We keep getting asked for a mobile pole stand for flat TVs, something a showroom or a living room can roll about and park. Think 3,000 a year. It has to take 26 to 65 inch sets, up to 25 kg including the swivel head, with nothing yielding at 1.5 times that. The head is bought and fixed: it drops over a 60 mm round post, is 60 mm tall, and needs a flat seat at least 70 mm across to turn on. It carries the weight 120 mm out from the post's axis, level with its own middle. It has no stop, so people will turn the screen right round.

The middle of the screen should go anywhere from 600 to 900 mm off the floor, no steps, set with a simple hand tool. The setting must hold three times the TV's weight. Showrooms change it often, so the post shouldn't end up scratched. The stand must pass the usual 10 degree tilt test with the screen at the top and turned any way. Without the TV, keep it under 40 kg and 1.2 m tall so it travels upright in a van. On the floor it should stay inside a 650 mm circle however the wheels point, with the top of the base no more than 70 mm up. Parked against a wall and facing the room, the TV's weight should hang within 300 mm of that wall. You lock it by foot.

It's indoor furniture: bare metal look, wipes clean, no fixings visible on top of the base. Leads run out of sight, and the openings should pass a 20 x 45 mm plug. We're an ordinary metal furniture shop: cutting, machining, forming, welding and finishing, with the usual suppliers for mouldings, castings, rubber and hardware.

## Design

**What tips it**

The TV is 25 kg, or 245 N, hung 120 mm off the post. That is only 29 N m, so strength will be easy and balance will not. The head has no stop, so I must check the tilt with the screen turned every way, not just forward.

The wall limit sets the layout. A post in the middle of a 540 mm base puts the TV's weight 270 + 120 = 390 mm from the wall, against 300 allowed. Shrinking the base to a 180 mm radius would fix that with the pedals turned in, but five castors 164 mm out leave an edge 164 cos 36° − 19 = 114 mm from the centre. The TV pulls the centre of mass out by about 50 mm, at roughly 430 mm height, so it tips at 8.5 degrees. I therefore keep the 540 mm base and stand the column 140 mm behind its centre. Facing the room, the TV then hangs nearly over the middle.

The price comes when the screen is turned to the back. With four castors and none behind the column, the rear edge lies 161 mm back and the centre of mass 104 mm, which gives about 7.5 degrees. So there are five: two in front, 48 degrees to each side, and three at the rear, one of them straight behind the column. All stand on a 508 mm circle, about as wide as the wall limit allows.

That alone is not enough. Without added weight the stand tips at about 7 degrees, and even castors as far out as the 650 mm circle allows bring it only to about 8. I need mass low down and forward. A 25 mm steel ballast under the front of the plate adds 15.0 kg, centred about 55 mm ahead of the middle, and still clears the floor by 25 mm. Its front corners are cut back in bays of 65 mm radius, because a castor's pedal sweeps about 59 mm.

The rim reaches well past the line between two castors. An adult of 80 kg stepping on it at the front brings 785 N x 119 mm = 93 N m, against the stand's 590 N x 155 mm = 91 N m, and over it goes. So three acetal feet, 25 mm across and 6 mm off the floor, hang under the plate in the wide gaps, one at the front and one to each side. With them a step brings at most 43 N m anywhere on the rim, and the stand resists with at least 68.

**A low base that shows nothing**

The base top may be 70 mm up. A 50 mm wheel in a fork like this one would bring it to about 75 mm, so I buy braked castors with 35 mm wheels, 48 mm high. With a 2 mm lock washer, the plate starts at 50 mm and the finished top is at 59.8 mm.

One 8 mm stainless disc would be simple, but the castors' tapped holes would go right through it and show. I split the job. An 8 mm mild steel plate, 534 mm across, carries the load and is laser cut, drilled, tapped and powder coated. A 0.8 mm stainless 304 skin hides it, with its rim pressed down 8 mm below its inner face. The 10 mm castor stems pass the washer and end level with the plate's top, so 1 mm double-sided foam tape joins skin and plate and keeps the skin off the stems. The tape is die cut, with 12 mm holes over stems and screws. The three ballast screws are countersunk deep and end 1 mm below the plate's top.

**The column and its hidden foot**

A range of 300 mm under a 1.2 m limit needs no telescope: one tube does it, and only the seat moves. The head fixes 60 mm outside. I take 60 x 3 mm stainless 304, sawn from stock and brushed. It is 867 mm long, just enough for a screen at 900 mm, since more would only lift the weight that tips it. The weakest section is at the cable slots, with a modulus of about 4,200 mm³: 29 N m gives roughly 8 MPa with the direct load.

A bolted flange round the foot would show. Instead a turned stainless insert plugs the tube, the tube's end stands on its 3 mm flange, and the seam is TIG welded and brushed flush. Four M8 screws come up through the plate into the insert. The 60 mm foot stays in full contact while the moment is below preload times 7.5 mm. At 1.5 times the load, 44 N m needs 5.9 kN, or 1.5 kN a screw. The insert sits directly on the plate, so no tape is under the preload.

**Any height, without scraping the tube**

Pins and holes give steps. A split clamp would grip well, but it lies bare on the tube all round and rubs the brushing at every move. I choose a closed aluminium collar with three M5 cup-point set screws. At 1.1 N m each presses with 1.1/(0.2 x 0.005) = 1,100 N. With an assumed friction of 0.3, three hold about 990 N.

The screws bend the collar between them: 0.19 x 1,100 N x 36 mm is 7.5 N m, over 60 mm³ beside a thread, so 125 MPa. A soft alloy would have little left for a heavy hand, so it is 7075-T6, turned from thick tube and polished.

A moulded acetal ring lines the collar and gives the head a 76 mm seat. Its sleeve keeps the aluminium off the column, and the set screws pass through it, so it cannot turn with the head. Two set screws end flush and one stands out 6 mm.

**Leads**

Leads enter through a bought outlet in the tube's top and leave through a slot in the rear wall, just above the foot. With a small screen set low, leads going into the top would show above it, so a second slot lies 465 to 527 mm off the floor, behind such a screen.

A round 40 mm hole is simpler to cut and takes a stock grommet, but that leaves 32 mm and stops a 45 mm plug. Both slots are therefore 30 x 62 mm, milled in a jig. Each is lined with a grommet of rubber edge trim, cut a little long so that the closed ring holds itself. That leaves 26 x 58 mm clear, and 48 mm of height across a plug's 20 mm, where the ends are round.

An M5 screw above the upper slot stops the collar 14 mm clear of the trim. It sits about 10 mm lower than a screen at 600 mm needs, which leaves room for taller castors.

**Putting it together**

Weld insert to column and brush. Screw the ballast under the plate, then the castors over their washers and the three feet, whose screws get thread lock because acetal settles. Lay the tape with its upper liner on, stand the column and tighten it from below. Pull the liner and slide the skin down the column, which places its hole. Then come grommets and stop screw, the collar with its ring and slack set screws, and last the top outlet.

**Check against the brief**

- Tilt of 10 degrees, any swivel, screen at the top: met. Stand and TV weigh 60 kg, centred 429 mm up. The worst direction is to the side, between a front castor and a rear one. With wheels trailing inward the edge is 165 mm out and the centre of mass 51 mm, so atan(114/429) = 14.9 degrees. Facing forward it is about 20.
- Screen height: met; 589 to 900 mm, stepless, with a hexagon key. But slack screws let the TV drop as far as the stop, so a support that carries it meanwhile must be worked out.
- Holding three times the weight, 735 N: to be tested. The 990 N rests on the assumed friction.
- No yielding at 1.5 times: missed at the castors, met by calculation for plate (about 50 MPa against 235), collar (125 against over 400) and the column in bending (12 against about 200). The column's wall under the cup points is to be tested. On a flat floor I estimate 22 kg on the worst castor, against a 25 kg rating. If an uneven floor leaves the stand on the rear castor and the two front ones with the TV turned back, the rear one takes about 39 kg even at the plain load, which is over its rating. With 1.5 times the TV and the wheels pointing forward it is 55 kg (72.6 x 320/424), so braked 60 kg castors are needed, at most 58 mm high and able to swivel in the 65 mm bays; a source has yet to be found.
- Mass: met, about 35 kg against 40.
- Height: met, 930 mm against 1,200.
- Floor circle: met, 627 mm with pedals pointing out, against 650.
- Base top: met, 59.8 mm against 70.
- Wall distance: met, 293 mm with the rear pedal pointing at the wall, against 300.
- Head's seat: met, nearly 76 mm across against 70.
- Locking by foot: met after a straight push, missed after a turn on the spot. Pedals that point outward stand about 43 mm clear of the rim, but those that point inward lie under the base, where a foot cannot tread on them. Pushing the stand away from you swings all five toward you. Pushed back to a wall, the two front ones reach 170 + 59 = 229 mm ahead of the centre, where the rim is at √(270² − 189²) = 193 mm, so 36 mm stands clear on each, and two locked castors are usual on a TV stand. A turn on the spot leaves every pedal √(254² + 59²) = 261 mm out, under the 270 mm rim. I have yet to ask the buyer whether a short push first will do; if not, the brakes need a pedal at the rim.
- Unscratched post: partly missed. Sliding is on plastic, but the cup points leave small marks at each setting. A split collar must clamp through the acetal sleeve instead, which has to be slit as well, and its hold be tested.
- No fixings on top of the base: met; the skin's only hole is the column's.
- Sets of 26 to 65 inches: met; a 65 inch screen is about 810 mm tall, so at 600 mm it clears the base by 600 − 405 − 60 = 135 mm.
- 3,000 a year: not shown; the shop's times for milling, welding and brushing have to be worked out.
- Bare metal look that wipes clean: met; base top and column are uncoated stainless, the collar polished aluminium.
- Leads out of sight: met facing forward, partly missed with a small screen turned to the side or the back. A 26 inch screen is about 325 mm tall. At 600 mm it covers the upper slot, and from about 770 mm up it covers the column's top. In between, the leads run up behind the 60 mm column. Turned to the side or the back, it lets them show below its lower edge there, from about 630 mm up. A cover that turns with the head has yet to be worked out, and the model has none.
- Plug of 20 x 45 mm: met; about 51 mm clear at the top with the lid out, and 48 mm high across the plug's 20 mm at both slots. A plug up to 48 mm long slides straight out of the tube; a longer one may mean feeding the lead appliance end first.

Other weak spots: with the wheels blocked, a push of about 72 N at the column's top tips it in the worst direction (590 N x 114/930). A 500 mm base under a column 120 mm taller would still pass the tilt, at 10.2 degrees, but go over at 49 N. A head with 160 mm of overhang would bring the tilt down to about 13 degrees. An adult stepping on the rim dips the stand by up to 4 degrees before a foot lands, and a sill higher than 6 mm catches the feet. What push and what sills it must take is an open question to the buyer; the ballast and the feet's gap depend on it.

The split collar, the 60 kg castors, the lead cover and the support for the TV aren't in the model that follows, and they hold up its release.

design.py (build123d, millimetres) builds the pieces and their assembly, and ends with product, the parts list, where each made piece names the folder of its shop programs. Its other words: bodies: what moves as one, the first standing still; joins: how the copies of a body hold; joints: a tree, each at 0 in the pose drawn; after: joints that move first; holds_by: the pair that keeps a setting, or hand, or load; flexible: thin and springy; stops: copies that meet at the end of a range; rolls: how it runs on the floor; order: each copy with the way it comes from, and how far; show: about six seconds of the product at work; comes_out: pulls right out; along: threaded on before the wire is fixed; carries: the load of its use; yearly: how many are made in a year; spec: the ratings, loads, sizes and flows of such a product; turn: leaves its place by turning.

FILE: design.py
"""Mobile pole stand for a flat TV: a round base on braked castors, a column, and a collar that sets the height."""
from math import cos, radians, sin, tan

from build123d import *


# Base: a stainless skin bonded over a steel weight plate
BASE_D = 540
SKIN_T = 0.8
SKIN_BEND_R = 2
SKIN_RIM = 8  # ends just above the plate's underside
TAPE_D, TAPE_T = 530, 1  # double-sided foam tape, which also keeps the skin clear of the castors' stems
TAPE_TIP_HOLE_D, TAPE_COLUMN_HOLE_D = 12, 64  # room for the tips of stems and screws and for the column
PLATE_T = 8
PLATE_D = 534  # clears the skin's inside corner
CASTOR_CIRCLE = 508
FRONT_CASTOR_ANGLE = 48  # to each side of the front
REAR_CASTOR_ANGLE = 45  # one castor stands behind the column, and one to each side of it

BALLAST_R, BALLAST_T = 235, 25
BALLAST_Y, BALLAST_BACK = 55, 35  # the middle of its round edge, and its straight edge, behind the base's centre
BALLAST_BAY_R = 65  # room for the front castors to swivel
BALLAST_CORNER_R = 10
BALLAST_SCREW_CIRCLE, BALLAST_SCREW_COUNT = 280, 3
BALLAST_SCREW_L, BALLAST_HEAD_D, BALLAST_KEY = 30, 17.92, 5  # countersunk, ISO 10642
BALLAST_SINK_D = 22  # the heads lie 2 deep, and the tips end inside the plate

# Column
COLUMN_D = 60
COLUMN_WALL = 3
COLUMN_BORE = COLUMN_D - 2 * COLUMN_WALL
COLUMN_L = 867
COLUMN_Y = 140
SKIN_HOLE_D = COLUMN_D + 0.6  # the foot insert's flange passes through the skin and stands on the plate
CABLE_SLOT_W, CABLE_SLOT_H = 30, 62
CABLE_HEIGHTS = (50, 435)  # slots in the rear wall: the leads enter at the top or the upper slot and leave at the lower one
STOP_HEIGHT = 480  # a screw in the rear wall stops the collar above the upper slot
STOP_THREAD, STOP_PITCH, STOP_L = 5, 0.8, 6
STOP_HEAD_D, STOP_KEY = 8.5, 4

# Foot joint: the tube sits on the insert's flange, and the insert's turned underside on the plate
INSERT_D = COLUMN_BORE - 0.4
INSERT_T, INSERT_FLANGE_T = 12, 3
INSERT_LEAD, INSERT_EDGE = 1, 0.3
FOOT_CIRCLE = 32
FOOT_COUNT = 4
FOOT_START = 45
FOOT_SCREW_L, FOOT_HEAD_D, FOOT_KEY = 20, 13, 6

# Tilt feet: just off the floor, in the wide gaps between the castors; they take the same screws as the column's foot
TILT_FOOT_CIRCLE = 494
TILT_FOOT_D, TILT_FOOT_GAP = 25, 6
TILT_FOOT_BORE = 14  # room for the screw's head
TILT_FOOT_SEAT = FOOT_SCREW_L - PLATE_T  # the screw ends level with the plate's top

# M8 screws of the foot and the ballast, and the lock washers
SCREW_THREAD, SCREW_PITCH, SCREW_CLEAR_D = 8, 1.25, 9
WASHER_D, WASHER_BORE, WASHER_T, WASHER_SPLIT = 12.7, 8.7, 2, 0.3

COLLAR_D = 80
COLLAR_BORE = 64.5
COLLAR_H = 11
COLLAR_CHAMFER = 0.5
COLLAR_HEIGHT = 726  # underside above the tube's lower end, as set
SET_THREAD, SET_PITCH, SET_KEY = 5, 0.8, 2.5
SET_L, LONG_SET_L = 10, 16  # two screws end flush, one stands out
CUP_D, CUP_BORE, CUP_DEPTH, CUP_BITE = 2.5, 2, 0.6, 0.04  # the cup bites in until it seats all round
SET_COUNT = 3
COLLAR_TURN = -82  # direction of the first set screw, as set

# Thrust ring
RING_D, RING_T = 76, 3
RING_BORE = COLUMN_D + 0.4
RING_SLEEVE_D = COLLAR_BORE - 0.5
RING_SLEEVE_H = COLLAR_H - COLLAR_CHAMFER
RING_HOLE_D = 6  # the set screws pass through and keep the ring
DRAFT, ROOT_R = 0.75, 0.5  # of the moulding

# Top cap: a bought cable outlet, flush with the tube; its lid lifts out to let plugs through
CAP_T, CAP_EDGE_R = 2, 1
CAP_SEAT_D, CAP_SEAT_H = COLUMN_BORE + 0.8, 3  # seat and barbs are tight in the tube
CAP_BARBS, CAP_BARB_H, CAP_BARB_LAND, CAP_BARB_PITCH = 2, 0.4, 1, 4
CAP_WALL = 1.6
CAP_BORE = CAP_SEAT_D - 2 * CAP_WALL
LID_D, LID_T, LID_SKIRT = 54, 1.2, 6
LID_PLAY = CAP_SEAT_D - COLUMN_BORE + 0.4  # the lid stays free when the tube has squeezed the sleeve
LID_SLOT_W, LID_SLOT_Y = 16, 16

# Cable grommet: a ring of bought rubber edge trim, as it lies in the curved wall
GROMMET_LIP, GROMMET_EDGE, GROMMET_LIP_T = 4, 2, 2.2  # reach over the wall, thickness inside the slot, thickness of a lip

# Castor: the seat of its stem is z = 0, and the wheel trails toward +x
CASTOR_H = 48
STEM_THREAD, STEM_PITCH, STEM_L = 8, 1.25, 10
STEM_HEX, STEM_HEX_H = 13, 5  # with the washer it leaves 7 for a spanner
RACE_D, RACE_H = 28, 2.2
KINGPIN_D, KINGPIN_HEAD_D = 8, 14
FORK_D, FORK_W, FORK_T = 32, 23, 1.5
FORK_NOSE_H = 5
FORK_EDGE_R = 2
LEG_W, LEG_END, LEG_H = 14, 6, 11  # the flat of a leg: across, below and above the axle
SKIRT_R = 38  # the sweep from the fork's nose down to the legs
DECK_GAP, DECK_DROP = 1.5, 3  # the notch that the pedal turns in
TRAIL = 19
WHEEL_D, WHEEL_W, TYRE_SIDE_D = 35, 17, 29.5
CORE_D, CORE_RIM, CORE_WEB, HUB_D = 27, 2, 9, 10
AXLE_D, AXLE_HEAD_D = 5, 8
RIVET_D, RIVET_HEAD_D, RIVET_HEAD_H = 3, 5.5, 1.6
RIVET_HOLLOW = 0.7  # of the shank, in the clinched end
PIVOT_BACK, PIVOT_UP, EAR_R = 21, 19, 4  # the pedal's rivet, from the axle
PEDAL_L, PEDAL_T, PEDAL_HUB_R = 19, 4.5, 5.5
PEDAL_RISE, PEDAL_SWING = 5, 20
DISH_L, DISH_W, DISH_DEPTH, DISH_AT = 8, 13, 0.6, 11  # in the pedal's tread
SHOE_D, SHOE_W, SHOE_ANGLE = 4, 8, 36  # where the shoe meets the tread
CASTOR_PLAY = 0.2
ROLL_HEADING = 35
CASTOR_HEADINGS = (0, 0, ROLL_HEADING, 135, ROLL_HEADING)  # as they stand: rear right, rear, rear left, front left, front right

# Places
FORK_TOP = -STEM_HEX_H - RACE_H - CASTOR_PLAY
AXLE_Z = WHEEL_D / 2 - CASTOR_H
PIVOT_X, PIVOT_Z = TRAIL + PIVOT_BACK, AXLE_Z + PIVOT_UP
PLATE_Z = CASTOR_H + WASHER_T
PLATE_TOP = PLATE_Z + PLATE_T
SKIN_Z = PLATE_TOP + TAPE_T
COLUMN_Z = PLATE_TOP + INSERT_FLANGE_T
COLLAR_Z = COLUMN_Z + COLLAR_HEIGHT
BALLAST_Z = PLATE_Z - BALLAST_T
UP = (Align.CENTER, Align.CENTER, Align.MIN)
DOWN = (Align.CENTER, Align.CENTER, Align.MAX)


def on_circle(diameter, angles, y=0):
    """Points on a circle about (0, y)."""
    return [(diameter / 2 * cos(radians(a)), y + diameter / 2 * sin(radians(a))) for a in angles]


FRONT, REAR = -90, 90
FRONT_CASTORS = on_circle(CASTOR_CIRCLE, (FRONT - FRONT_CASTOR_ANGLE, FRONT + FRONT_CASTOR_ANGLE))
CASTOR_HOLES = on_circle(CASTOR_CIRCLE, (REAR - REAR_CASTOR_ANGLE, REAR, REAR + REAR_CASTOR_ANGLE)) + FRONT_CASTORS
BALLAST_HOLES = on_circle(BALLAST_SCREW_CIRCLE, [-180 * k / (BALLAST_SCREW_COUNT - 1) for k in range(BALLAST_SCREW_COUNT)])
TILT_FOOT_HOLES = on_circle(TILT_FOOT_CIRCLE, (0, FRONT, 180))
FOOT_ANGLES = [FOOT_START + 360 * k / FOOT_COUNT for k in range(FOOT_COUNT)]
FOOT_HOLES = on_circle(FOOT_CIRCLE, FOOT_ANGLES, COLUMN_Y)
INSERT_HOLES = on_circle(FOOT_CIRCLE, FOOT_ANGLES)
SET_ANGLES = [360 * k / SET_COUNT for k in range(SET_COUNT)]


def make_weight_plate():
    with BuildPart() as plate:
        Cylinder(PLATE_D / 2, PLATE_T, align=UP)
        with Locations(*CASTOR_HOLES):
            Hole(STEM_THREAD / 2)  # M8 for the castor stems
        with Locations(*BALLAST_HOLES):
            Hole(SCREW_THREAD / 2)  # M8 for the ballast screws
        with Locations(*TILT_FOOT_HOLES):
            Hole(SCREW_THREAD / 2)  # M8 for the tilt feet's screws
        with Locations(*FOOT_HOLES):
            Hole(SCREW_CLEAR_D / 2)
    return plate.part


def make_ballast():
    with BuildPart() as ballast:
        with BuildSketch() as outline:
            with Locations((0, BALLAST_Y)):
                Circle(BALLAST_R)
            with Locations((0, BALLAST_BACK)):
                Rectangle(BASE_D, BASE_D, align=(Align.CENTER, Align.MIN), mode=Mode.SUBTRACT)
            with Locations(*FRONT_CASTORS):
                Circle(BALLAST_BAY_R, mode=Mode.SUBTRACT)
            fillet(outline.vertices(), BALLAST_CORNER_R)
        extrude(amount=BALLAST_T)
        with Locations(*[Location((x, y, 0), (180, 0, 0)) for x, y in BALLAST_HOLES]):
            CounterSinkHole(SCREW_CLEAR_D / 2, BALLAST_SINK_D / 2, counter_sink_angle=90)
    return ballast.part


def make_bonding_tape():
    with BuildPart() as tape:
        Cylinder(TAPE_D / 2, TAPE_T, align=UP)
        with Locations(*CASTOR_HOLES, *BALLAST_HOLES, *TILT_FOOT_HOLES):
            Hole(TAPE_TIP_HOLE_D / 2)
        with Locations((0, COLUMN_Y)):
            Hole(TAPE_COLUMN_HOLE_D / 2)
    return tape.part


def make_base_skin():
    """Its inner face is z = 0; the rim is turned down over the weight plate."""
    with BuildPart() as skin:
        with Locations((0, 0, -SKIN_RIM)):
            Cylinder(BASE_D / 2, SKIN_RIM + SKIN_T, align=UP)
        fillet(skin.faces().sort_by(Axis.Z)[-1].edges(), SKIN_BEND_R + SKIN_T)
        offset(amount=-SKIN_T, openings=skin.faces().sort_by(Axis.Z)[0])
        with Locations((0, COLUMN_Y)):
            Hole(SKIN_HOLE_D / 2)
    return skin.part


def make_column():
    with BuildPart() as column:
        with BuildSketch():
            Circle(COLUMN_D / 2)
            Circle(COLUMN_BORE / 2, mode=Mode.SUBTRACT)
        extrude(amount=COLUMN_L)
        with BuildSketch(Plane.XZ):
            with Locations(*[(0, z) for z in CABLE_HEIGHTS]):
                SlotOverall(CABLE_SLOT_H, CABLE_SLOT_W, rotation=90)
            with Locations((0, STOP_HEIGHT)):
                Circle(STOP_THREAD / 2)  # M5 for the stop screw
        extrude(amount=-COLUMN_D, mode=Mode.SUBTRACT)
    return column.part


def make_foot_insert():
    with BuildPart() as insert:
        Cylinder(COLUMN_D / 2, INSERT_FLANGE_T, align=UP)
        Cylinder(INSERT_D / 2, INSERT_T, align=UP)
        chamfer(insert.faces().sort_by(Axis.Z)[0].edges(), INSERT_EDGE)
        chamfer(insert.faces().sort_by(Axis.Z)[-1].edges(), INSERT_LEAD)
        with Locations(*INSERT_HOLES):
            Hole(SCREW_THREAD / 2)  # M8 for the foot screws
    return insert.part


def make_tilt_foot():
    """It hangs from the plate at z = 0; the screw's head lies deep in its bore."""
    with BuildPart() as foot:
        Cylinder(TILT_FOOT_D / 2, PLATE_Z - TILT_FOOT_GAP, align=DOWN)
        chamfer(foot.faces().sort_by(Axis.Z)[0].edges(), 1)
        Hole(SCREW_CLEAR_D / 2)
        with Locations((0, 0, -TILT_FOOT_SEAT)):
            Cylinder(TILT_FOOT_BORE / 2, PLATE_Z, align=DOWN, mode=Mode.SUBTRACT)
    return foot.part


def make_collar():
    with BuildPart() as collar:
        Cylinder(COLLAR_D / 2, COLLAR_H, align=UP)
        Hole(COLLAR_BORE / 2)
        chamfer(collar.edges().filter_by(GeomType.CIRCLE), COLLAR_CHAMFER)
        with BuildSketch(*[Plane.YZ.rotated((0, 0, a)) for a in SET_ANGLES]):
            with Locations((0, COLLAR_H / 2)):
                Circle(SET_THREAD / 2)  # M5 for the set screws
        extrude(amount=COLLAR_D, mode=Mode.SUBTRACT)
    return collar.part


def ring_moulding():
    """The flange lies on z = 0 and carries the TV head; the sleeve lines the collar."""
    slope = tan(radians(DRAFT))
    bore, sleeve = RING_BORE / 2, RING_SLEEVE_D / 2
    with BuildPart() as ring:
        with BuildSketch(Plane.XZ) as section:
            Polygon((bore, RING_T), (bore + slope * (RING_T + RING_SLEEVE_H), -RING_SLEEVE_H),
                    (sleeve - slope * RING_SLEEVE_H, -RING_SLEEVE_H), (sleeve, 0), (RING_D / 2, 0),
                    (RING_D / 2 - slope * RING_T, RING_T), align=None)
            fillet(section.vertices().sort_by_distance((sleeve, 0, 0))[0], ROOT_R)
        revolve(axis=Axis.Z)
    return ring.part


def make_thrust_ring():
    with BuildPart() as ring:
        add(ring_moulding())
        with BuildSketch(*[Plane.YZ.rotated((0, 0, a)) for a in SET_ANGLES]):
            with Locations((0, -COLLAR_H / 2)):
                Circle(RING_HOLE_D / 2)
        extrude(amount=COLLAR_D, mode=Mode.SUBTRACT)
    return ring.part


def make_top_cap():
    """The flange lies on the tube's end at z = 0; a seat and ring barbs with sloping noses grip the bore."""
    seat, root = CAP_SEAT_D / 2, CAP_SEAT_D / 2 - CAP_BARB_H
    depth = CAP_SEAT_H + (CAP_BARBS + 1) * CAP_BARB_PITCH - CAP_BARB_LAND
    outside = [(seat, 0), (seat, -CAP_SEAT_H)]
    for k in range(1, CAP_BARBS + 1):
        z = -CAP_SEAT_H - k * CAP_BARB_PITCH
        outside += [(root, z + CAP_BARB_LAND + CAP_BARB_H), (seat, z + CAP_BARB_LAND), (seat, z)]
    with BuildPart() as cap:
        Cylinder(COLUMN_D / 2, CAP_T, align=UP)
        fillet(cap.faces().sort_by(Axis.Z)[-1].edges(), CAP_EDGE_R)
        with BuildSketch(Plane.XZ):
            Polygon((0, 0), (0, -depth), (root, -depth), *reversed(outside), align=None)
        revolve(axis=Axis.Z)
        with Locations((0, 0, CAP_T)):
            CounterBoreHole(CAP_BORE / 2, (LID_D + LID_PLAY) / 2, LID_T)
    return cap.part


def make_cap_lid():
    """It lies on its seat at z = 0 and turns on its skirt; the leads pass through the slot."""
    skirt = (CAP_BORE - LID_PLAY) / 2
    with BuildPart() as lid:
        Cylinder(skirt, LID_SKIRT, align=DOWN)
        Cylinder(skirt - LID_T, LID_SKIRT, align=DOWN, mode=Mode.SUBTRACT)
        Cylinder(LID_D / 2, LID_T, align=UP)
        with BuildSketch():
            SlotCenterPoint((0, LID_D / 2), (0, LID_SLOT_Y), LID_SLOT_W)
        extrude(amount=LID_SKIRT, both=True, mode=Mode.SUBTRACT)
    return lid.part


def make_cable_grommet():
    """Drawn about the column's axis: a lip on each side of the wall, and the groove between them."""
    with BuildPart() as grommet:
        with BuildSketch(Plane.XZ):
            SlotOverall(CABLE_SLOT_H + 2 * GROMMET_LIP, CABLE_SLOT_W + 2 * GROMMET_LIP, rotation=90)
            SlotOverall(CABLE_SLOT_H - 2 * GROMMET_EDGE, CABLE_SLOT_W - 2 * GROMMET_EDGE, rotation=90, mode=Mode.SUBTRACT)
        extrude(amount=-COLUMN_D)
        Cylinder(COLUMN_D / 2 + GROMMET_LIP_T, 2 * CABLE_SLOT_H, mode=Mode.INTERSECT)
        Cylinder(COLUMN_BORE / 2 - GROMMET_LIP_T, 2 * CABLE_SLOT_H, mode=Mode.SUBTRACT)
        with Locations((0, 0, -CABLE_HEIGHTS[0])):
            add(make_column(), mode=Mode.SUBTRACT)
    return grommet.part


def hex_socket(key, top):
    with BuildPart() as socket:
        with BuildSketch(Plane.XY.offset(top)):
            RegularPolygon(key / 2, 6, major_radius=False)
        extrude(amount=-key * 0.75)
    return socket.part


def make_cap_screw(thread, length, head_d, key):
    with BuildPart() as screw:
        Cylinder(head_d / 2, thread, align=UP)
        Cylinder(thread / 2, length, align=DOWN)
        ends = screw.faces().sort_by(Axis.Z)
        chamfer(ends[0].edges() + ends[-1].edges(), 0.6)
        add(hex_socket(key, thread), mode=Mode.SUBTRACT)
    return screw.part


def make_ballast_screw():
    with BuildPart() as screw:
        Cone(SCREW_THREAD / 2, BALLAST_HEAD_D / 2, (BALLAST_HEAD_D - SCREW_THREAD) / 2, align=DOWN)
        Cylinder(SCREW_THREAD / 2, BALLAST_SCREW_L, align=DOWN)
        chamfer(screw.faces().sort_by(Axis.Z)[0].edges(), 0.6)
        add(hex_socket(BALLAST_KEY, 0), mode=Mode.SUBTRACT)
    return screw.part


def make_set_screw(length):
    with BuildPart() as screw:
        Cylinder(SET_THREAD / 2, length, align=DOWN)
        tip, top = screw.edges().filter_by(GeomType.CIRCLE).sort_by(Axis.Z)
        chamfer(top, SET_PITCH / 2)
        chamfer(tip, (SET_THREAD - CUP_D) / 2)
        with Locations((0, 0, -length)):
            Cone(CUP_BORE / 2, 0, CUP_DEPTH, align=UP, mode=Mode.SUBTRACT)
        add(hex_socket(SET_KEY, 0), mode=Mode.SUBTRACT)
    return screw.part


def make_lock_washer():
    with BuildPart() as washer:
        Cylinder(WASHER_D / 2, WASHER_T, align=UP)
        Hole(WASHER_BORE / 2)
        with Locations(Location((WASHER_D / 2, 0, WASHER_T / 2), (30, 0, 0))):
            Box(WASHER_D / 2, WASHER_SPLIT, 4 * WASHER_T, mode=Mode.SUBTRACT)
    return washer.part


def make_castor_stem():
    """Threaded stem, hexagon, upper race and riveted kingpin."""
    under_fork = FORK_TOP - FORK_T - CASTOR_PLAY
    with BuildPart() as stem:
        with Locations((0, 0, -STEM_HEX_H)):
            Cylinder(RACE_D / 2, RACE_H, align=DOWN)
        fillet(stem.faces().sort_by(Axis.Z)[-1].edges(), FORK_T)
        with BuildSketch():
            RegularPolygon(STEM_HEX / 2, 6, major_radius=False)
        extrude(amount=-STEM_HEX_H)
        Cylinder(STEM_THREAD / 2, STEM_L, align=UP)
        chamfer(stem.faces().sort_by(Axis.Z)[-1].edges(), 0.6)
        Cylinder(KINGPIN_D / 2, -under_fork, align=DOWN)
        with Locations((0, 0, under_fork)):
            Cylinder(KINGPIN_HEAD_D / 2, FORK_T, align=DOWN)
    return stem.part


def fork_body(inset):
    """The round head and the channel behind it, set in from the fork's outside."""
    with BuildPart() as body:
        with BuildSketch(Plane.XY.offset(FORK_TOP - inset)):
            Circle(FORK_D / 2 - inset)
            Rectangle(2 * PIVOT_X, FORK_W - 2 * inset, align=(Align.MIN, Align.CENTER))
        extrude(amount=-CASTOR_H)
        fillet(body.faces().sort_by(Axis.Z)[-1].edges(), FORK_EDGE_R - inset)
    return body.part


def rivet(shank_d, head_d):
    """A rivet through both legs of the fork, along z; its clinched end is hollow."""
    with BuildPart() as pin:
        Cylinder(head_d / 2, FORK_W + 2 * RIVET_HEAD_H)
        fillet(pin.edges().filter_by(GeomType.CIRCLE), RIVET_HEAD_H * 0.9)
        Cylinder(head_d / 2, FORK_W, mode=Mode.SUBTRACT)
        Cylinder(shank_d / 2, FORK_W)
        with Locations((0, 0, FORK_W / 2 - FORK_T)):
            Cylinder(RIVET_HOLLOW * shank_d / 2, FORK_T + RIVET_HEAD_H, align=UP, mode=Mode.SUBTRACT)
    return pin.part

def make_castor_fork():
    """Pressed fork with the axle and the pedal's rivet."""
    back, foot = TRAIL + LEG_W / 2, AXLE_Z - LEG_END
    nose, toe = (-FORK_D / 2, FORK_TOP - FORK_NOSE_H), (TRAIL - LEG_END, foot)
    deck_end = PIVOT_X - PEDAL_HUB_R - DECK_GAP
    with BuildPart() as fork:
        add(fork_body(0))
        add(fork_body(FORK_T), mode=Mode.SUBTRACT)
        with BuildSketch(Plane.XZ) as side:
            with BuildLine():
                Polyline(nose, (-FORK_D / 2, FORK_TOP), (deck_end, FORK_TOP), (deck_end, FORK_TOP - DECK_DROP),
                         (PIVOT_X, PIVOT_Z + EAR_R / 2), (PIVOT_X + EAR_R / 2, PIVOT_Z - 0.8 * EAR_R),
                         (back, AXLE_Z + LEG_H), (back, foot), toe)
                RadiusArc(toe, nose, -SKIRT_R)
            make_face()
            fillet(side.vertices().group_by(Axis.Y)[0], EAR_R)
            with Locations((PIVOT_X, PIVOT_Z)):
                Circle(EAR_R)
        extrude(amount=FORK_D, both=True, mode=Mode.INTERSECT)
        with Locations((PIVOT_X, 0, FORK_TOP)):
            Box(2 * PEDAL_HUB_R, FORK_W - 2 * FORK_T, 2 * DECK_DROP, mode=Mode.SUBTRACT)
        with Locations((0, 0, FORK_TOP)):
            Hole(KINGPIN_D / 2 + CASTOR_PLAY / 2, 2 * FORK_T)
        with Locations(Location((TRAIL, 0, AXLE_Z), (90, 0, 0))):
            add(rivet(AXLE_D, AXLE_HEAD_D))
        with Locations(Location((PIVOT_X, 0, PIVOT_Z), (90, 0, 0))):
            add(rivet(RIVET_D, RIVET_HEAD_D))
    return fork.part


def make_castor_wheel():
    """The hard core, about its axle along z."""
    with BuildPart() as core:
        Cylinder(CORE_D / 2, WHEEL_W)
        Cylinder(CORE_D / 2 - CORE_RIM, WHEEL_W, mode=Mode.SUBTRACT)
        Cylinder(CORE_D / 2 - CORE_RIM, CORE_WEB)
        Cylinder(HUB_D / 2, FORK_W - 2 * FORK_T - 2 * CASTOR_PLAY)
        Hole(AXLE_D / 2 + CASTOR_PLAY / 2)
    return core.part


def make_castor_tyre():
    with BuildPart() as tyre:
        with BuildSketch(Plane.XZ):
            with BuildLine():
                Polyline((TYRE_SIDE_D / 2, WHEEL_W / 2), (CORE_D / 2, WHEEL_W / 2), (CORE_D / 2, -WHEEL_W / 2), (TYRE_SIDE_D / 2, -WHEEL_W / 2))
                ThreePointArc((TYRE_SIDE_D / 2, -WHEEL_W / 2), (WHEEL_D / 2, 0), (TYRE_SIDE_D / 2, WHEEL_W / 2))
            make_face()
        revolve(axis=Axis.Z)
    return tyre.part


def make_castor_pedal():
    """About its rivet, released; trodden down by PEDAL_SWING, its shoe bears on the tread."""
    width = FORK_W - 2 * FORK_T - 2 * CASTOR_PLAY
    trodden = Vector((WHEEL_D + SHOE_D) / 2, 0).rotate(Axis.Z, SHOE_ANGLE) - Vector(PIVOT_BACK, PIVOT_UP)
    shoe = trodden.rotate(Axis.Z, PEDAL_SWING)
    with BuildPart() as pedal:
        with BuildSketch(Plane.XZ):
            Circle(PEDAL_HUB_R)
            Rectangle(PEDAL_L, PEDAL_T, rotation=PEDAL_RISE, align=(Align.MIN, Align.CENTER))
        extrude(amount=width / 2, both=True)
        fillet(pedal.faces().sort_by(Axis.X)[-1].edges().sort_by(SortBy.LENGTH)[:2], EAR_R)
        with BuildSketch(Plane.XY.rotated((0, -PEDAL_RISE, 0)).offset(PEDAL_T / 2)):
            with Locations((DISH_AT, 0)):
                SlotOverall(DISH_W, DISH_L, rotation=90)
        extrude(amount=-DISH_DEPTH, mode=Mode.SUBTRACT)
        with BuildSketch(Plane.XZ):
            SlotCenterPoint(shoe / 2, shoe, SHOE_D)
        extrude(amount=SHOE_W / 2, both=True)
        with Locations(Plane.XZ):
            Hole(RIVET_D / 2 + CASTOR_PLAY / 2)
    return pedal.part


# Where the copies stand
COLUMN_AT = Pos(0, COLUMN_Y, COLUMN_Z)
LID_AT = COLUMN_AT * Pos(0, 0, COLUMN_L + CAP_T - LID_T)
COLLAR_AT = Pos(0, COLUMN_Y, COLLAR_Z) * Rot(Z=COLLAR_TURN)
SCREW_TIPS_AT = [COLLAR_AT * Rot(Z=a) * Pos(COLUMN_D / 2 - CUP_BITE, 0, COLLAR_H / 2) * Rot(Y=90) for a in SET_ANGLES]

FOOT_WASHERS_AT = [Pos(x, y, PLATE_Z - WASHER_T) for x, y in FOOT_HOLES]
TILT_SCREWS_AT = [Pos(x, y, PLATE_Z - TILT_FOOT_SEAT) for x, y in TILT_FOOT_HOLES]
BALLAST_SCREWS_AT = [Pos(x, y, BALLAST_Z + (BALLAST_SINK_D - BALLAST_HEAD_D) / 2) * Rot(X=180) for x, y in BALLAST_HOLES]
CASTORS_AT = [Pos(x, y, CASTOR_H) * Rot(Z=a) for (x, y), a in zip(CASTOR_HOLES, CASTOR_HEADINGS)]
WHEELS_AT = [at * Pos(TRAIL, 0, AXLE_Z) * Rot(X=-90) for at in CASTORS_AT]
PEDALS_AT = [at * Pos(PIVOT_X, 0, PIVOT_Z) for at in CASTORS_AT]

if __name__ == "__main__":
    washer, set_screw, ballast_screw = make_lock_washer(), make_set_screw(SET_L), make_ballast_screw()
    foot_screw = make_cap_screw(SCREW_THREAD, FOOT_SCREW_L, FOOT_HEAD_D, FOOT_KEY)
    grommet, tilt_foot = make_cable_grommet(), make_tilt_foot()
    stem, fork, wheel, tyre, pedal = make_castor_stem(), make_castor_fork(), make_castor_wheel(), make_castor_tyre(), make_castor_pedal()
    assembly = Compound(children=[
        Pos(0, 0, PLATE_Z) * make_weight_plate(),  # Weight plate-1
        Pos(0, 0, BALLAST_Z) * make_ballast(),  # Ballast-1
        Pos(0, 0, PLATE_TOP) * make_bonding_tape(),  # Bonding tape-1
        Pos(0, 0, SKIN_Z) * make_base_skin(),  # Base skin-1
        COLUMN_AT * make_column(),  # Column-1
        Pos(0, COLUMN_Y, PLATE_TOP) * make_foot_insert(),  # Foot insert-1
        COLUMN_AT * Pos(0, 0, COLUMN_L) * make_top_cap(),  # Top cap-1
        LID_AT * make_cap_lid(),  # Cap lid-1
        *[COLUMN_AT * Pos(0, 0, z) * grommet for z in CABLE_HEIGHTS],  # Cable grommet
        COLUMN_AT * Pos(0, COLUMN_D / 2, STOP_HEIGHT) * Rot(X=-90) * make_cap_screw(STOP_THREAD, STOP_L, STOP_HEAD_D, STOP_KEY),  # Stop screw-1
        COLLAR_AT * make_collar(),  # Collar-1
        COLLAR_AT * Pos(0, 0, COLLAR_H) * make_thrust_ring(),  # Thrust ring-1
        *[at * Pos(0, 0, SET_L) * set_screw for at in SCREW_TIPS_AT[:2]],  # Set screw
        SCREW_TIPS_AT[2] * Pos(0, 0, LONG_SET_L) * make_set_screw(LONG_SET_L),  # Long set screw-1
        *[Pos(x, y, PLATE_Z) * tilt_foot for x, y in TILT_FOOT_HOLES],  # Tilt foot
        *[at * Rot(X=180) * foot_screw for at in FOOT_WASHERS_AT + TILT_SCREWS_AT],  # Foot screw
        *[at * ballast_screw for at in BALLAST_SCREWS_AT],  # Ballast screw
        *[at * washer for at in FOOT_WASHERS_AT + CASTORS_AT],  # Lock washer
        *[at * stem for at in CASTORS_AT],  # Castor stem
        *[at * fork for at in CASTORS_AT],  # Castor fork
        *[at * wheel for at in WHEELS_AT],  # Castor wheel
        *[at * tyre for at in WHEELS_AT],  # Castor tyre
        *[at * pedal for at in PEDALS_AT],  # Castor pedal
    ])


def copies(piece, numbers):
    return [f"{piece}-{n}" for n in numbers]


def axis_of(place, axis="z_dir"):
    """A joint's point and direction, from where a copy stands."""
    return {"at": tuple(place.position), "axis": tuple(getattr(Plane(place), axis))}


def set_screw_entry(length):
    return {"bought": f"cup point set screw ISO 4029 M{SET_THREAD} x {length}, 45H", "material": "zinc steel", "finish": "zinc steel",
            "threads": [{"male": True, "d": SET_THREAD, "pitch": SET_PITCH, "from": [0, 0, 0], "to": [0, 0, -length]}]}


CASTORS = range(1, len(CASTOR_HOLES) + 1)
FEET = range(1, FOOT_COUNT + 1)
TILT_FEET = range(1, len(TILT_FOOT_HOLES) + 1)
BALLAST_SCREWS = range(1, BALLAST_SCREW_COUNT + 1)
COLLAR_SCREWS = ["Set screw-1", "Set screw-2", "Long set screw-1"]
SLACKENED = {f"screw {n}": 360 for n in range(1, SET_COUNT + 1)}
TIGHTENED = dict.fromkeys(SLACKENED, 0)
LOWEST = STOP_HEIGHT + STOP_HEAD_D / 2 - COLLAR_HEIGHT
OFF_THE_TOP = COLUMN_L + CAP_T - COLLAR_HEIGHT
SCREW_OUT = 360 * (SET_L + 2) / SET_PITCH
TV_NEWTONS, TV_AHEAD, TV_Z = 245, 120, 900  # the rated TV with its head at the top of the column
CAP = "desk cable grommet 54, flange 60, turning cap, black"
CASTOR = "swivel stem castor 35 x 17, M8 x 10, brake, 25 kg"
product = {
    "name": "Mobile TV pole stand",
    "yearly": 3000,
    "pieces": {
        "Weight plate": {"folder": "weight_plate", "material": "mild steel S235", "finish": "black paint"},  # a powder coat
        "Ballast": {"folder": "ballast", "material": "mild steel S235", "finish": "black paint"},  # a powder coat
        "Bonding tape": {"folder": "bonding_tape", "material": "foam", "finish": "black foam"},  # adhesive on both faces
        "Base skin": {"folder": "base_skin", "material": "stainless steel 304", "finish": "brushed stainless steel"},
        "Column": {"folder": "column", "material": "stainless steel 304", "finish": "brushed stainless steel"},
        "Foot insert": {"folder": "foot_insert", "material": "stainless steel 304", "finish": "stainless steel"},
        "Tilt foot": {"folder": "tilt_foot", "material": "acetal (POM)", "finish": "black plastic"},  # turned from rod
        "Collar": {"folder": "collar", "material": "aluminium 7075-T6", "finish": "aluminium"},
        "Thrust ring": {"folder": "thrust_ring", "material": "acetal (POM)", "finish": "black plastic"},
        "Top cap": {"bought": CAP, "material": "PP", "finish": "black plastic", "grams": 4, "flexible": True},  # the sleeve gives 0.4 a side
        "Cap lid": {"bought": CAP, "material": "PP", "finish": "black plastic", "grams": 3},
        "Cable grommet": {"bought": f"rubber edge trim, U section for a {COLUMN_WALL} mm panel, cut to 160 mm",
                          "material": "rubber", "finish": "black rubber", "grams": 6},
        "Set screw": set_screw_entry(SET_L),
        "Long set screw": set_screw_entry(LONG_SET_L),
        "Stop screw": {"bought": f"ISO4762 M{STOP_THREAD}x{STOP_L}", "finish": "stainless steel"},
        "Foot screw": {"bought": f"ISO4762 M{SCREW_THREAD}x{FOOT_SCREW_L}", "finish": "zinc steel"},
        "Ballast screw": {"bought": f"ISO10642 M{SCREW_THREAD}x{BALLAST_SCREW_L}", "finish": "zinc steel"},
        "Lock washer": {"bought": "spring lock washer M8, DIN 7980, square section, 8.1 x 12.7 x 2", "material": "zinc steel", "finish": "zinc steel", "grams": 1},
        "Castor stem": {"bought": CASTOR, "material": "zinc steel", "finish": "zinc steel", "grams": 20,
                        "threads": [{"male": True, "d": STEM_THREAD, "pitch": STEM_PITCH, "from": [0, 0, 0], "to": [0, 0, STEM_L]}]},
        "Castor fork": {"bought": CASTOR, "material": "zinc steel", "finish": "zinc steel", "grams": 45},
        "Castor wheel": {"bought": CASTOR, "material": "PP", "finish": "grey plastic", "grams": 6},
        "Castor tyre": {"bought": CASTOR, "material": "rubber", "finish": "black rubber", "grams": 7},
        "Castor pedal": {"bought": CASTOR, "material": "PA6", "finish": "black plastic", "grams": 4},
    },
    "bodies": {
        "frame": ["Weight plate-1"],
        "lid": ["Cap lid-1"],
        "collar": ["Collar-1", "Thrust ring-1"],
        **{name: [screw] for name, screw in zip(SLACKENED, COLLAR_SCREWS)},
        **{f"fork {n}": [f"Castor fork-{n}"] for n in CASTORS},
        **{f"wheel {n}": [f"Castor wheel-{n}", f"Castor tyre-{n}"] for n in CASTORS},
        **{f"pedal {n}": [f"Castor pedal-{n}"] for n in CASTORS},
    },
    "joins": [
        ["Foot insert-1", "Column-1", "weld"],  # TIG round the flange, in a jig that squares and clocks the insert; brushed flush with the tube
        ["Bonding tape-1", "Weight plate-1", "glue"],
        ["Base skin-1", "Bonding tape-1", "glue"],
        ["Top cap-1", "Column-1", "press"],
        ["Cable grommet-1", "Column-1", "snap"],
        ["Cable grommet-2", "Column-1", "snap"],
    ],
    "joints": [
        {"name": "height", "type": "turn-slide", "on": "frame", "moves": "collar", **axis_of(COLLAR_AT), "range": {"slide": [LOWEST, OFF_THE_TOP], "turn": [-180, 180]},
         "after": SLACKENED, "comes_out": True, "holds_by": ["Set screw-1", "Column-1"]},
        *[{"name": name, "type": "screw", "on": "collar", "moves": name, **axis_of(at), "pitch": SET_PITCH, "range": [0, SCREW_OUT], "comes_out": True}
          for name, at in zip(SLACKENED, SCREW_TIPS_AT)],
        {"name": "lid", "type": "hinge", "on": "frame", "moves": "lid", **axis_of(LID_AT)},
        *[{"name": f"swivel {n}", "type": "hinge", "on": "frame", "moves": f"fork {n}", **axis_of(at)} for n, at in zip(CASTORS, CASTORS_AT)],
        *[{"name": f"wheel {n}", "type": "hinge", "on": f"fork {n}", "moves": f"wheel {n}", **axis_of(at)} for n, at in zip(CASTORS, WHEELS_AT)],
        *[{"name": f"brake {n}", "type": "hinge", "on": f"fork {n}", "moves": f"pedal {n}", **axis_of(at, "y_dir"), "range": [0, PEDAL_SWING],
           "holds_by": [f"Castor pedal-{n}", f"Castor fork-{n}"]} for n, at in zip(CASTORS, PEDALS_AT)],
    ],
    "stops": [
        {"joint": "height.slide", "at": LOWEST, "between": ["Collar-1", "Stop screw-1"]},
        *[{"joint": name, "at": 0, "between": [screw, "Column-1"]} for name, screw in zip(SLACKENED, COLLAR_SCREWS)],
        *[{"joint": f"brake {n}", "at": PEDAL_SWING, "between": [f"Castor pedal-{n}", f"Castor tyre-{n}"]} for n in CASTORS],
    ],
    "rolls": {"along": [cos(radians(ROLL_HEADING)), sin(radians(ROLL_HEADING)), 0],
              "wheels": [[f"wheel {n}", f"Castor tyre-{n}"] for n in CASTORS]},
    "order": [
        {"group": "column", "steps": [{"put": ["Column-1"]}, {"put": ["Foot insert-1"], "from": [0, 0, -1], "travel": 20}]},
        {"put": ["Weight plate-1"]},
        {"put": ["Ballast-1"], "from": [0, 0, -1], "travel": 10},
        {"put": copies("Ballast screw", BALLAST_SCREWS), "from": [0, 0, -1], "travel": 40},
        {"put": copies("Lock washer", [FOOT_COUNT + n for n in CASTORS]), "from": [0, 0, -1], "travel": 10},
        *[{"put": [f"Castor {part}-{n}" for part in ("stem", "fork", "wheel", "tyre", "pedal")], "from": [0, 0, -1], "travel": 20} for n in CASTORS],
        {"put": copies("Tilt foot", TILT_FEET), "from": [0, 0, -1], "travel": 20},
        {"put": copies("Foot screw", [FOOT_COUNT + n for n in TILT_FEET]), "from": [0, 0, -1], "travel": 40},
        {"put": ["Bonding tape-1"], "from": [0, 0, 1], "travel": 10},
        {"put": ["@column"], "from": [0, 0, 1], "travel": 20},
        {"put": copies("Lock washer", FEET), "from": [0, 0, -1], "travel": 10},
        {"put": copies("Foot screw", FEET), "from": [0, 0, -1], "travel": 30},
        {"put": ["Base skin-1"], "from": [0, 0, 1], "travel": COLUMN_L + 20},  # the bolted column is its pilot as it goes down on the tape
        {"put": ["Cable grommet-1", "Cable grommet-2"], "from": [0, 1, 0], "travel": 30},
        {"put": ["Stop screw-1"], "from": [0, 1, 0], "travel": 15},
        {"group": "collar", "steps": [
            {"put": ["Collar-1"]},
            {"put": ["Thrust ring-1"], "from": [0, 0, 1], "travel": 15},
            *[{"put": [screw], "from": axis_of(at)["axis"], "travel": 15} for screw, at in zip(COLLAR_SCREWS, SCREW_TIPS_AT)]]},
        {"put": ["@collar"], "from": [0, 0, 1], "travel": OFF_THE_TOP + 10},  # its screws are slack until it is in place
        {"put": ["Top cap-1", "Cap lid-1"], "from": [0, 0, 1], "travel": 30},
    ],
    "show": [
        {"move": SLACKENED, "seconds": 0.5},
        {"move": {"height.slide": -240}, "seconds": 1},
        {"move": {"height.slide": 60}, "seconds": 1.3},
        {"move": TIGHTENED, "seconds": 0.5},
        {"move": {f"swivel {n}": ROLL_HEADING - a for n, a in zip(CASTORS, CASTOR_HEADINGS)}, "seconds": 0.7},
        {"move": {"roll": -200}, "seconds": 1.5},
        {"move": {f"brake {n}": PEDAL_SWING for n in CASTORS}, "seconds": 0.5},
    ],
    "carries": [{"on": ["Thrust ring-1"], "newtons": TV_NEWTONS}],
    "spec": {"size": [BASE_D, BASE_D, 930],
             "loads": [{"on": "Column-1", "newtons": TV_NEWTONS, "way": [0, 0, -1], "at": [0, COLUMN_Y - TV_AHEAD, TV_Z]}]},
}
